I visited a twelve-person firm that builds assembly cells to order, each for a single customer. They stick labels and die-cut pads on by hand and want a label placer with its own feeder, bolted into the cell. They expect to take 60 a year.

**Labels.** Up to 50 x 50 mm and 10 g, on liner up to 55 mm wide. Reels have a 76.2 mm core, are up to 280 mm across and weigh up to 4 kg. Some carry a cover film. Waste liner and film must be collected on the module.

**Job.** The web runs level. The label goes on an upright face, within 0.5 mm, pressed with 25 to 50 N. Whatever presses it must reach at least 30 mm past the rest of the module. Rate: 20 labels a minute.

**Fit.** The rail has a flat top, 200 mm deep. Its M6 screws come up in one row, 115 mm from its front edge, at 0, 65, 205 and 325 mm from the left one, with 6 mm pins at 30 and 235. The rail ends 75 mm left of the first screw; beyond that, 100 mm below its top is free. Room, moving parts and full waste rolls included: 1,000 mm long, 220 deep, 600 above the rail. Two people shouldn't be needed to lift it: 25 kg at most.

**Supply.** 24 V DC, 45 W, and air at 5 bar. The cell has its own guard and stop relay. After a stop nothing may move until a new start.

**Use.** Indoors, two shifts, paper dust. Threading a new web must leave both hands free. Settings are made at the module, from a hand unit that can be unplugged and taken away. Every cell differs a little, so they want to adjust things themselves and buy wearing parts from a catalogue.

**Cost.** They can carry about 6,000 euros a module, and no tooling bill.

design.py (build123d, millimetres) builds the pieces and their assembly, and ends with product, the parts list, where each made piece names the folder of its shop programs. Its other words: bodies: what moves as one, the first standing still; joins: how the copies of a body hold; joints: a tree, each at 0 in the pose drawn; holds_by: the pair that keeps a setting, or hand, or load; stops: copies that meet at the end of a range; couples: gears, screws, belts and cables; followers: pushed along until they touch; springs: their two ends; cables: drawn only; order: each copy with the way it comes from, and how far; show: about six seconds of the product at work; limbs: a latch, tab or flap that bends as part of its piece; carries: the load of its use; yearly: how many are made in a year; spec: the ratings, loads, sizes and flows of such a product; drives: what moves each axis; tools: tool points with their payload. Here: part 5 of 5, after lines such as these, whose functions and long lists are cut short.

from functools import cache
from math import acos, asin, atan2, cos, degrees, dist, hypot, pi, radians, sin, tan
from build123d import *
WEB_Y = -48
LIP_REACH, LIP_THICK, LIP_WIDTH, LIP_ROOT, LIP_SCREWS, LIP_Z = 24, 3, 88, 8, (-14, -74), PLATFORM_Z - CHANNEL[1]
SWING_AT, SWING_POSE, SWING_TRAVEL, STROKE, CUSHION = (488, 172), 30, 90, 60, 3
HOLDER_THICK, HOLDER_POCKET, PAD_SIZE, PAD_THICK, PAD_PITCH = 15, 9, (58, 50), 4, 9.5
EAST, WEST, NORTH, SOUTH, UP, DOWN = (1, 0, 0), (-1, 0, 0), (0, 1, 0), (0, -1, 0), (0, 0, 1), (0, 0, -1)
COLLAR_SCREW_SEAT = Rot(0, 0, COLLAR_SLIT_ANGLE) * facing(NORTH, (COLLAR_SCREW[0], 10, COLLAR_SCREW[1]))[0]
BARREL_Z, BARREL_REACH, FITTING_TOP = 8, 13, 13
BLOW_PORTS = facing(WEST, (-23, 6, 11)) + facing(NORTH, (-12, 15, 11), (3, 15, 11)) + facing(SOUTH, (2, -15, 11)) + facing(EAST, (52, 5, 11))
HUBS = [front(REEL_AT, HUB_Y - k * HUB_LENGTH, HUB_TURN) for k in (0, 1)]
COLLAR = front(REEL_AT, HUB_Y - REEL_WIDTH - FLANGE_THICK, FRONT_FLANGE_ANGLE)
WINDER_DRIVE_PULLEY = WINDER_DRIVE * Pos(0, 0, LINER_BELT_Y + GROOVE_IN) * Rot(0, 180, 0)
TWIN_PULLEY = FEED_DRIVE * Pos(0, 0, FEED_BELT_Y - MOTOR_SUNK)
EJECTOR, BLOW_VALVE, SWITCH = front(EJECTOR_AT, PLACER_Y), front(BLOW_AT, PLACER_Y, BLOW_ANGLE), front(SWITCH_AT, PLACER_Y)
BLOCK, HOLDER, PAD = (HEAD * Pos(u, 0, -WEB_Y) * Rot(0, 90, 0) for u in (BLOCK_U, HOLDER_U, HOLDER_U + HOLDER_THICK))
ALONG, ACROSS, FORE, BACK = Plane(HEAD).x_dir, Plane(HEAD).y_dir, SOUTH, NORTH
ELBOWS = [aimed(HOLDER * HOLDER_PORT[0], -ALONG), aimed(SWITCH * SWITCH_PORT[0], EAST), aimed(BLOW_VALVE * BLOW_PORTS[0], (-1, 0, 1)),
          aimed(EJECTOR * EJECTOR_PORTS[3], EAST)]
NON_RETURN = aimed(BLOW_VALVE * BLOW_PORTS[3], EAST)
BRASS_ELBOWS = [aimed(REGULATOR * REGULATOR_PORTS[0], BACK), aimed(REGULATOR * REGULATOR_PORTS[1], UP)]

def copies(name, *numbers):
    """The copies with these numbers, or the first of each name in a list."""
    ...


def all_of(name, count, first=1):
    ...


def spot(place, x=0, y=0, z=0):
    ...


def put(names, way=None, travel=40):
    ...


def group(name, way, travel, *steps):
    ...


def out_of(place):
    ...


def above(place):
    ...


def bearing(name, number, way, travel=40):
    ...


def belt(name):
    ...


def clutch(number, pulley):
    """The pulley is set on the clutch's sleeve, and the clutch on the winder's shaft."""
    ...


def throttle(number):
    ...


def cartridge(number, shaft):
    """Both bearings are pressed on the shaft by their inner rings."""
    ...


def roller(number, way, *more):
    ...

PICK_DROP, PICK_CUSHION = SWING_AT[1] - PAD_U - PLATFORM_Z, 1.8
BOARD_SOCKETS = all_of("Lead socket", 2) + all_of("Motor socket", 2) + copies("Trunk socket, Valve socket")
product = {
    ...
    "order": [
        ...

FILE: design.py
        put("Lever bush, Yoke bush, Return rod, Wheel stop, Rating plate, Guide pin", FORE, 100), put(all_of("Ball plunger", 2) + all_of("Plunger ball", 2), BACK),
        put("Guide collar", FORE, 80), put(["Guide collar-2"], FORE), put(all_of("Guide set screw", 2), EAST, 10),
        put(all_of("Rating screw", 2), FORE), put("Guide pin screw", BACK),
        *group("feed drive", FORE, 60, put("Feed motor, Feed rotor"), put("Twin pulley", BACK), put("Twin set screw", above(TWIN_PULLEY))),
        put(all_of("Feed motor screw", 4), BACK),
        put("Belt idler nut", FORE), put("Idler post", BACK), put("Belt idler, Idler race", BACK), put("Belt idler screw", BACK),
        put(all_of("Tie rod", 4) + copies("Gap sensor"), FORE),
        *group("platform", FORE, 20, put("Platform"), put(all_of("Platform dowel", 2), BACK)),
        *group("deck", FORE, 20, put("Deck"), put(all_of("Deck dowel", 2), BACK), put(all_of("Deck dowel", 2, 3), FORE), put("Pale plate", UP), put(["Pale plate-2"], UP),
               put("Web guide, Peel blade", UP), put(all_of("Guide screw", 2) + all_of("Blade screw", 2), UP)),
        put(all_of("Frame screw", 11), BACK),
        *group("feed roller", FORE, 140, put("Feed shaft"), put("Feed drum", FORE, 110), put("Drum set screw", UP), put("Feed tyre", FORE, 90),
               bearing("Feed", 1, BACK, 55), bearing("Feed", 2, FORE)),
        *group("pull roller", FORE, 160, put("Pull roller"), put("Pull tyre", FORE, 90), bearing("Pull", 1, BACK, 60), bearing("Pull", 2, FORE)),
        *group("rear rocker", FORE, 120, put("Lever shaft"), put("Rear rocker", BACK), put("Rocker set screw", UP)),
        put("Chute floor", FORE, 120), put("Chute roof", FORE, 120), put(all_of("Chute screw", 2), FORE),
        *group("crimp roller", FORE, 100, put("Crimp roller"), bearing("Crimp", 1, BACK), bearing("Crimp", 2, FORE)),
        put("Front rocker", FORE), put(["Rocker set screw-2"], UP, 12),
        put("Nose rail", FORE), put(all_of("Rail screw", 3), FORE), put("End lip", EAST), put(all_of("Lip screw", 2), EAST),
        put("Fibre head, Fibre lens", UP), put(all_of("Fibre screw", 2), UP),
        *group("yoke", FORE, 110, put("Yoke"), put("Yoke shaft, Roller axle", BACK), put("Pinch axle screw", FORE), *roller(1, BACK, put("Pinch tyre", BACK, 70)),
               put("Yoke tab", UP), put("Tab screw", UP)),
        put("Yoke clip", UP, 15), put("Yoke spring", UP), put("Spring plug", UP), put("Release lever", FORE),
        *group("side plate", FORE, 30, put("Side plate"), put(["Lever bush-2", "Spring block-1"], BACK), put(all_of("Block screw", 2), FORE)),
        put(all_of("Side screw", 4), FORE), put("Lever spring", BACK, 12),
        *group("lever", FORE, 20, put("Lever"), put("Lever pin", BACK)), put("Lever set screw", UP),
        *group("wheel arm", FORE, 70, put("Wheel arm"), put("Encoder, Encoder shaft", FORE), put(all_of("Encoder screw", 3), BACK), put("Measuring wheel", FORE),
               put("Wheel set screw", UP)),
        put("Pivot screw", FORE),
        put("Outrigger", UP), put(all_of("Outrigger bolt", 2), UP, 70), put("Reel arm", BACK), put(all_of("Arm screw", 3), BACK),
        put("Idler spacer", FORE), put(["Roller axle-2"], FORE), put("Idler axle screw", BACK), *roller(2, FORE),
        put("Take-up motor, Take-up rotor", FORE), put(all_of("Take-up motor screw", 4), BACK),
        *cartridge(1, "Reel shaft-1"), *cartridge(3, "Winder shaft-2"),
        put("Drag felt", BACK, 45), put("Drag plate", BACK), put("Drag spring", BACK), put("Drag washer", BACK), put("Drag nut", BACK),
        *group("reel hub", FORE, 120, put("Reel hub"), put("Reel flange", BACK), put(all_of("Flange screw", 4), BACK)), put(["Reel hub-2"], FORE, 90),
        put(all_of("Hub set screw", 2), above(HUBS[0])),
        *group("reel collar", FORE, 60, put("Reel collar"), put(["Reel flange-2"], BACK), put(all_of("Flange screw", 4, 5), BACK)),
        put("Collar screw", out_of(COLLAR * COLLAR_SCREW_SEAT)),
        put("Liner mandrel", FORE, 60), put(["Mandrel set screw-2"], EAST, 30), put("Clasp", FORE, 100),
        put("Film clip", UP), put("Clip anchor", UP), put(all_of("Anchor screw", 2), UP),
        *clutch(1, "Winder pulley"), *clutch(2, "Take-up pulley"),
        put("Pull pulley, Pull clutch", BACK), put("Feed pulley, Motor pulley", BACK), put("Drive pulley", BACK),
        put(["Pulley set screw-1", "Drive set screw-1", "Clutch set screw-3"], UP, 20), put("Motor set screw", above(WINDER_DRIVE_PULLEY), 12),
        belt("Feed belt-1"), belt("Pull belt-1"), belt("Film belt-1"), belt("Take-up belt-1"),
        put(all_of("Board post", 4) + all_of("Cover post", 4), BACK),
        *group("controller", BACK, 40, put("Controller board"), put(copies("Host socket, Pendant socket") + BOARD_SOCKETS, BACK)),
        put(all_of("Board screw", 4), BACK), put(all_of("Lead plug", 2) + copies("Motor plug, Trunk plug, Valve plug"), UP, 10), put(["Motor plug-2"], EAST, 10),
        *group("cover", BACK, 70, put("Rear cover"), put(all_of("Clinch nut", 2), DOWN, 10)), put(all_of("Cover screw", 4), BACK),
        *group("lead plate", UP, 4, put("Lead plate"), put(all_of("Grommet", 5), UP, 10)), put(all_of("Lead plate screw", 2), UP, 8),
        put("Host plug", WEST, 20), put(all_of("Plug screw", 2), WEST),
        *group("regulator", BACK, 40, put("Regulator, Regulator knob"), *[put(copies("Brass elbow", k + 1), out_of(BRASS_ELBOWS[k]), 8) for k in (0, 1)]),
        put(all_of("Regulator screw", 2), BACK),
        put(all_of("Placer spacer", 4) + all_of("Placer dowel", 2), BACK),
        *group("placer", BACK, 80, put("Placer plate"),
               *group("ejector", FORE, 40, put("Ejector"), *[put([f"Needle valve-{k}", f"Needle knob-{k}"], WEST, 8) for k in (1, 2)], put("Brass fitting", EAST, 8),
                      put("Vacuum filter", EAST, 8), throttle(5), put(["Elbow-4"], DOWN, 8)),
               put(all_of("Ejector screw", 2), FORE, 50),
               *group("vacuum switch", FORE, 40, put("Vacuum switch"), put(["Elbow-2"], DOWN, 8)),
               put("Junction box, Air distributor, Fibre amplifier", FORE), put(all_of("Box screw", 8), BACK),
               *group("blow valve", FORE, 40, put("Blow valve"), throttle(6), put(["Elbow-3"], out_of(ELBOWS[2]), 8), put("Non-return elbow", out_of(NON_RETURN), 8),
                      *[put(copies("Silencer", number), out_of(BLOW_VALVE * BLOW_PORTS[k]), 8) for number, k in ((1, 2), (2, 4))]),
               put(all_of("Blow valve screw", 2), FORE),
               put(all_of("Valve", 2) + ["Dump valve-1"], BACK), put(all_of("Valve screw", 4) + all_of("Dump valve screw", 2), BACK), put("Swing dowel, Diamond pin", FORE),
               *group("swing unit", FORE, 40, put("Swing actuator, Swing table"), throttle(3), throttle(4), put("End switch", WEST), put(["End switch-2"], EAST)),
               put(all_of("Swing screw", 2), FORE)),
        put(all_of("Placer screw", 4), BACK),
        put("Hose clip, Bundle clip", FORE), put("Loop screw, Bundle screw", FORE),
        put("Swing hub", FORE), *group("bracket", FORE, 40, put("Slide bracket"), put("Head dowel", BACK), put(["Head dowel-2", "Diamond pin-2"], FORE)), put(all_of("Hub screw", 4), FORE),
        *group("slide", FORE, 60, put("Slide body, Slide table"), throttle(1), throttle(2), put(["End switch-4"], -ALONG, 90), put(["End switch-3"], -ALONG, 30),
               put("Cushion block", ALONG), put(all_of("Cushion screw", 2), ALONG), put("Pad spring", ALONG),
               *group("pad", ALONG, 40, put("Pad holder"), put(all_of("Cushion pin", 2), -ALONG), put("Vacuum pad", ALONG), put(all_of("Pad screw", 4), ALONG), put("Elbow", ACROSS, 8)),
               put(all_of("Keeper pin", 2), FORE)),
        put(all_of("Slide screw", 2), FORE), put("Hose plate", FORE), put(all_of("Hose plate screw", 2), FORE), put(all_of("Hose clip", 3, 2), FORE), put(all_of("Clip screw", 3), FORE),
        put("Y union, Line plug, Pendant plug", UP),
        *group("pendant", UP, 40, put("Pendant top"), put("Key mat, Cord cap", DOWN), put("Cord tie", DOWN), *group("pendant board", DOWN, 30, put("Pendant board"), put("Display", UP)),
               put("Pendant base", DOWN), put(all_of("Pendant screw", 4), DOWN)),
    ],
    "show": [
        {"move": {"feed": 125, "unwind": 60, "measure": 112, "take-up": 125, "idle": 260, "swing": SWING_POSE - SWING_TRAVEL}, "seconds": 1.4},
        {"move": {"slide": PICK_DROP}, "seconds": 0.25},
        {"move": {"slide": PICK_DROP + PICK_CUSHION, "cushion": PICK_CUSHION}, "seconds": 0.15},
        {"move": {"slide": 0, "cushion": 0}, "seconds": 0.4},
        {"move": {"swing": SWING_POSE}, "seconds": 1.0},
        {"move": {"slide": STROKE}, "seconds": 0.8},
        {"move": {"slide": 0}, "seconds": 0.7},
        {"move": {"feed": 250, "unwind": 120, "measure": 224, "take-up": 250, "idle": 520, "swing": 0}, "seconds": 1.3},
    ],
    "carries": [{"on": all_of("Reel hub", 2), "newtons": 40}],
    "spec": {"grams": 20400, "volts": 24, "watts": 45,
             "loads": [{"on": "Platform-1", "newtons": 78, "way": DOWN, "at": (SWING_AT[0], WEB_Y, LIP_Z)}],
             "flows": [{"of": "air", "bar": 0.6, "in": spot(PAD, z=PAD_THICK - 1), "out": spot(ELBOWS[0], BARREL_REACH - 2, 0, BARREL_Z), "bore": 1.8}]},
}
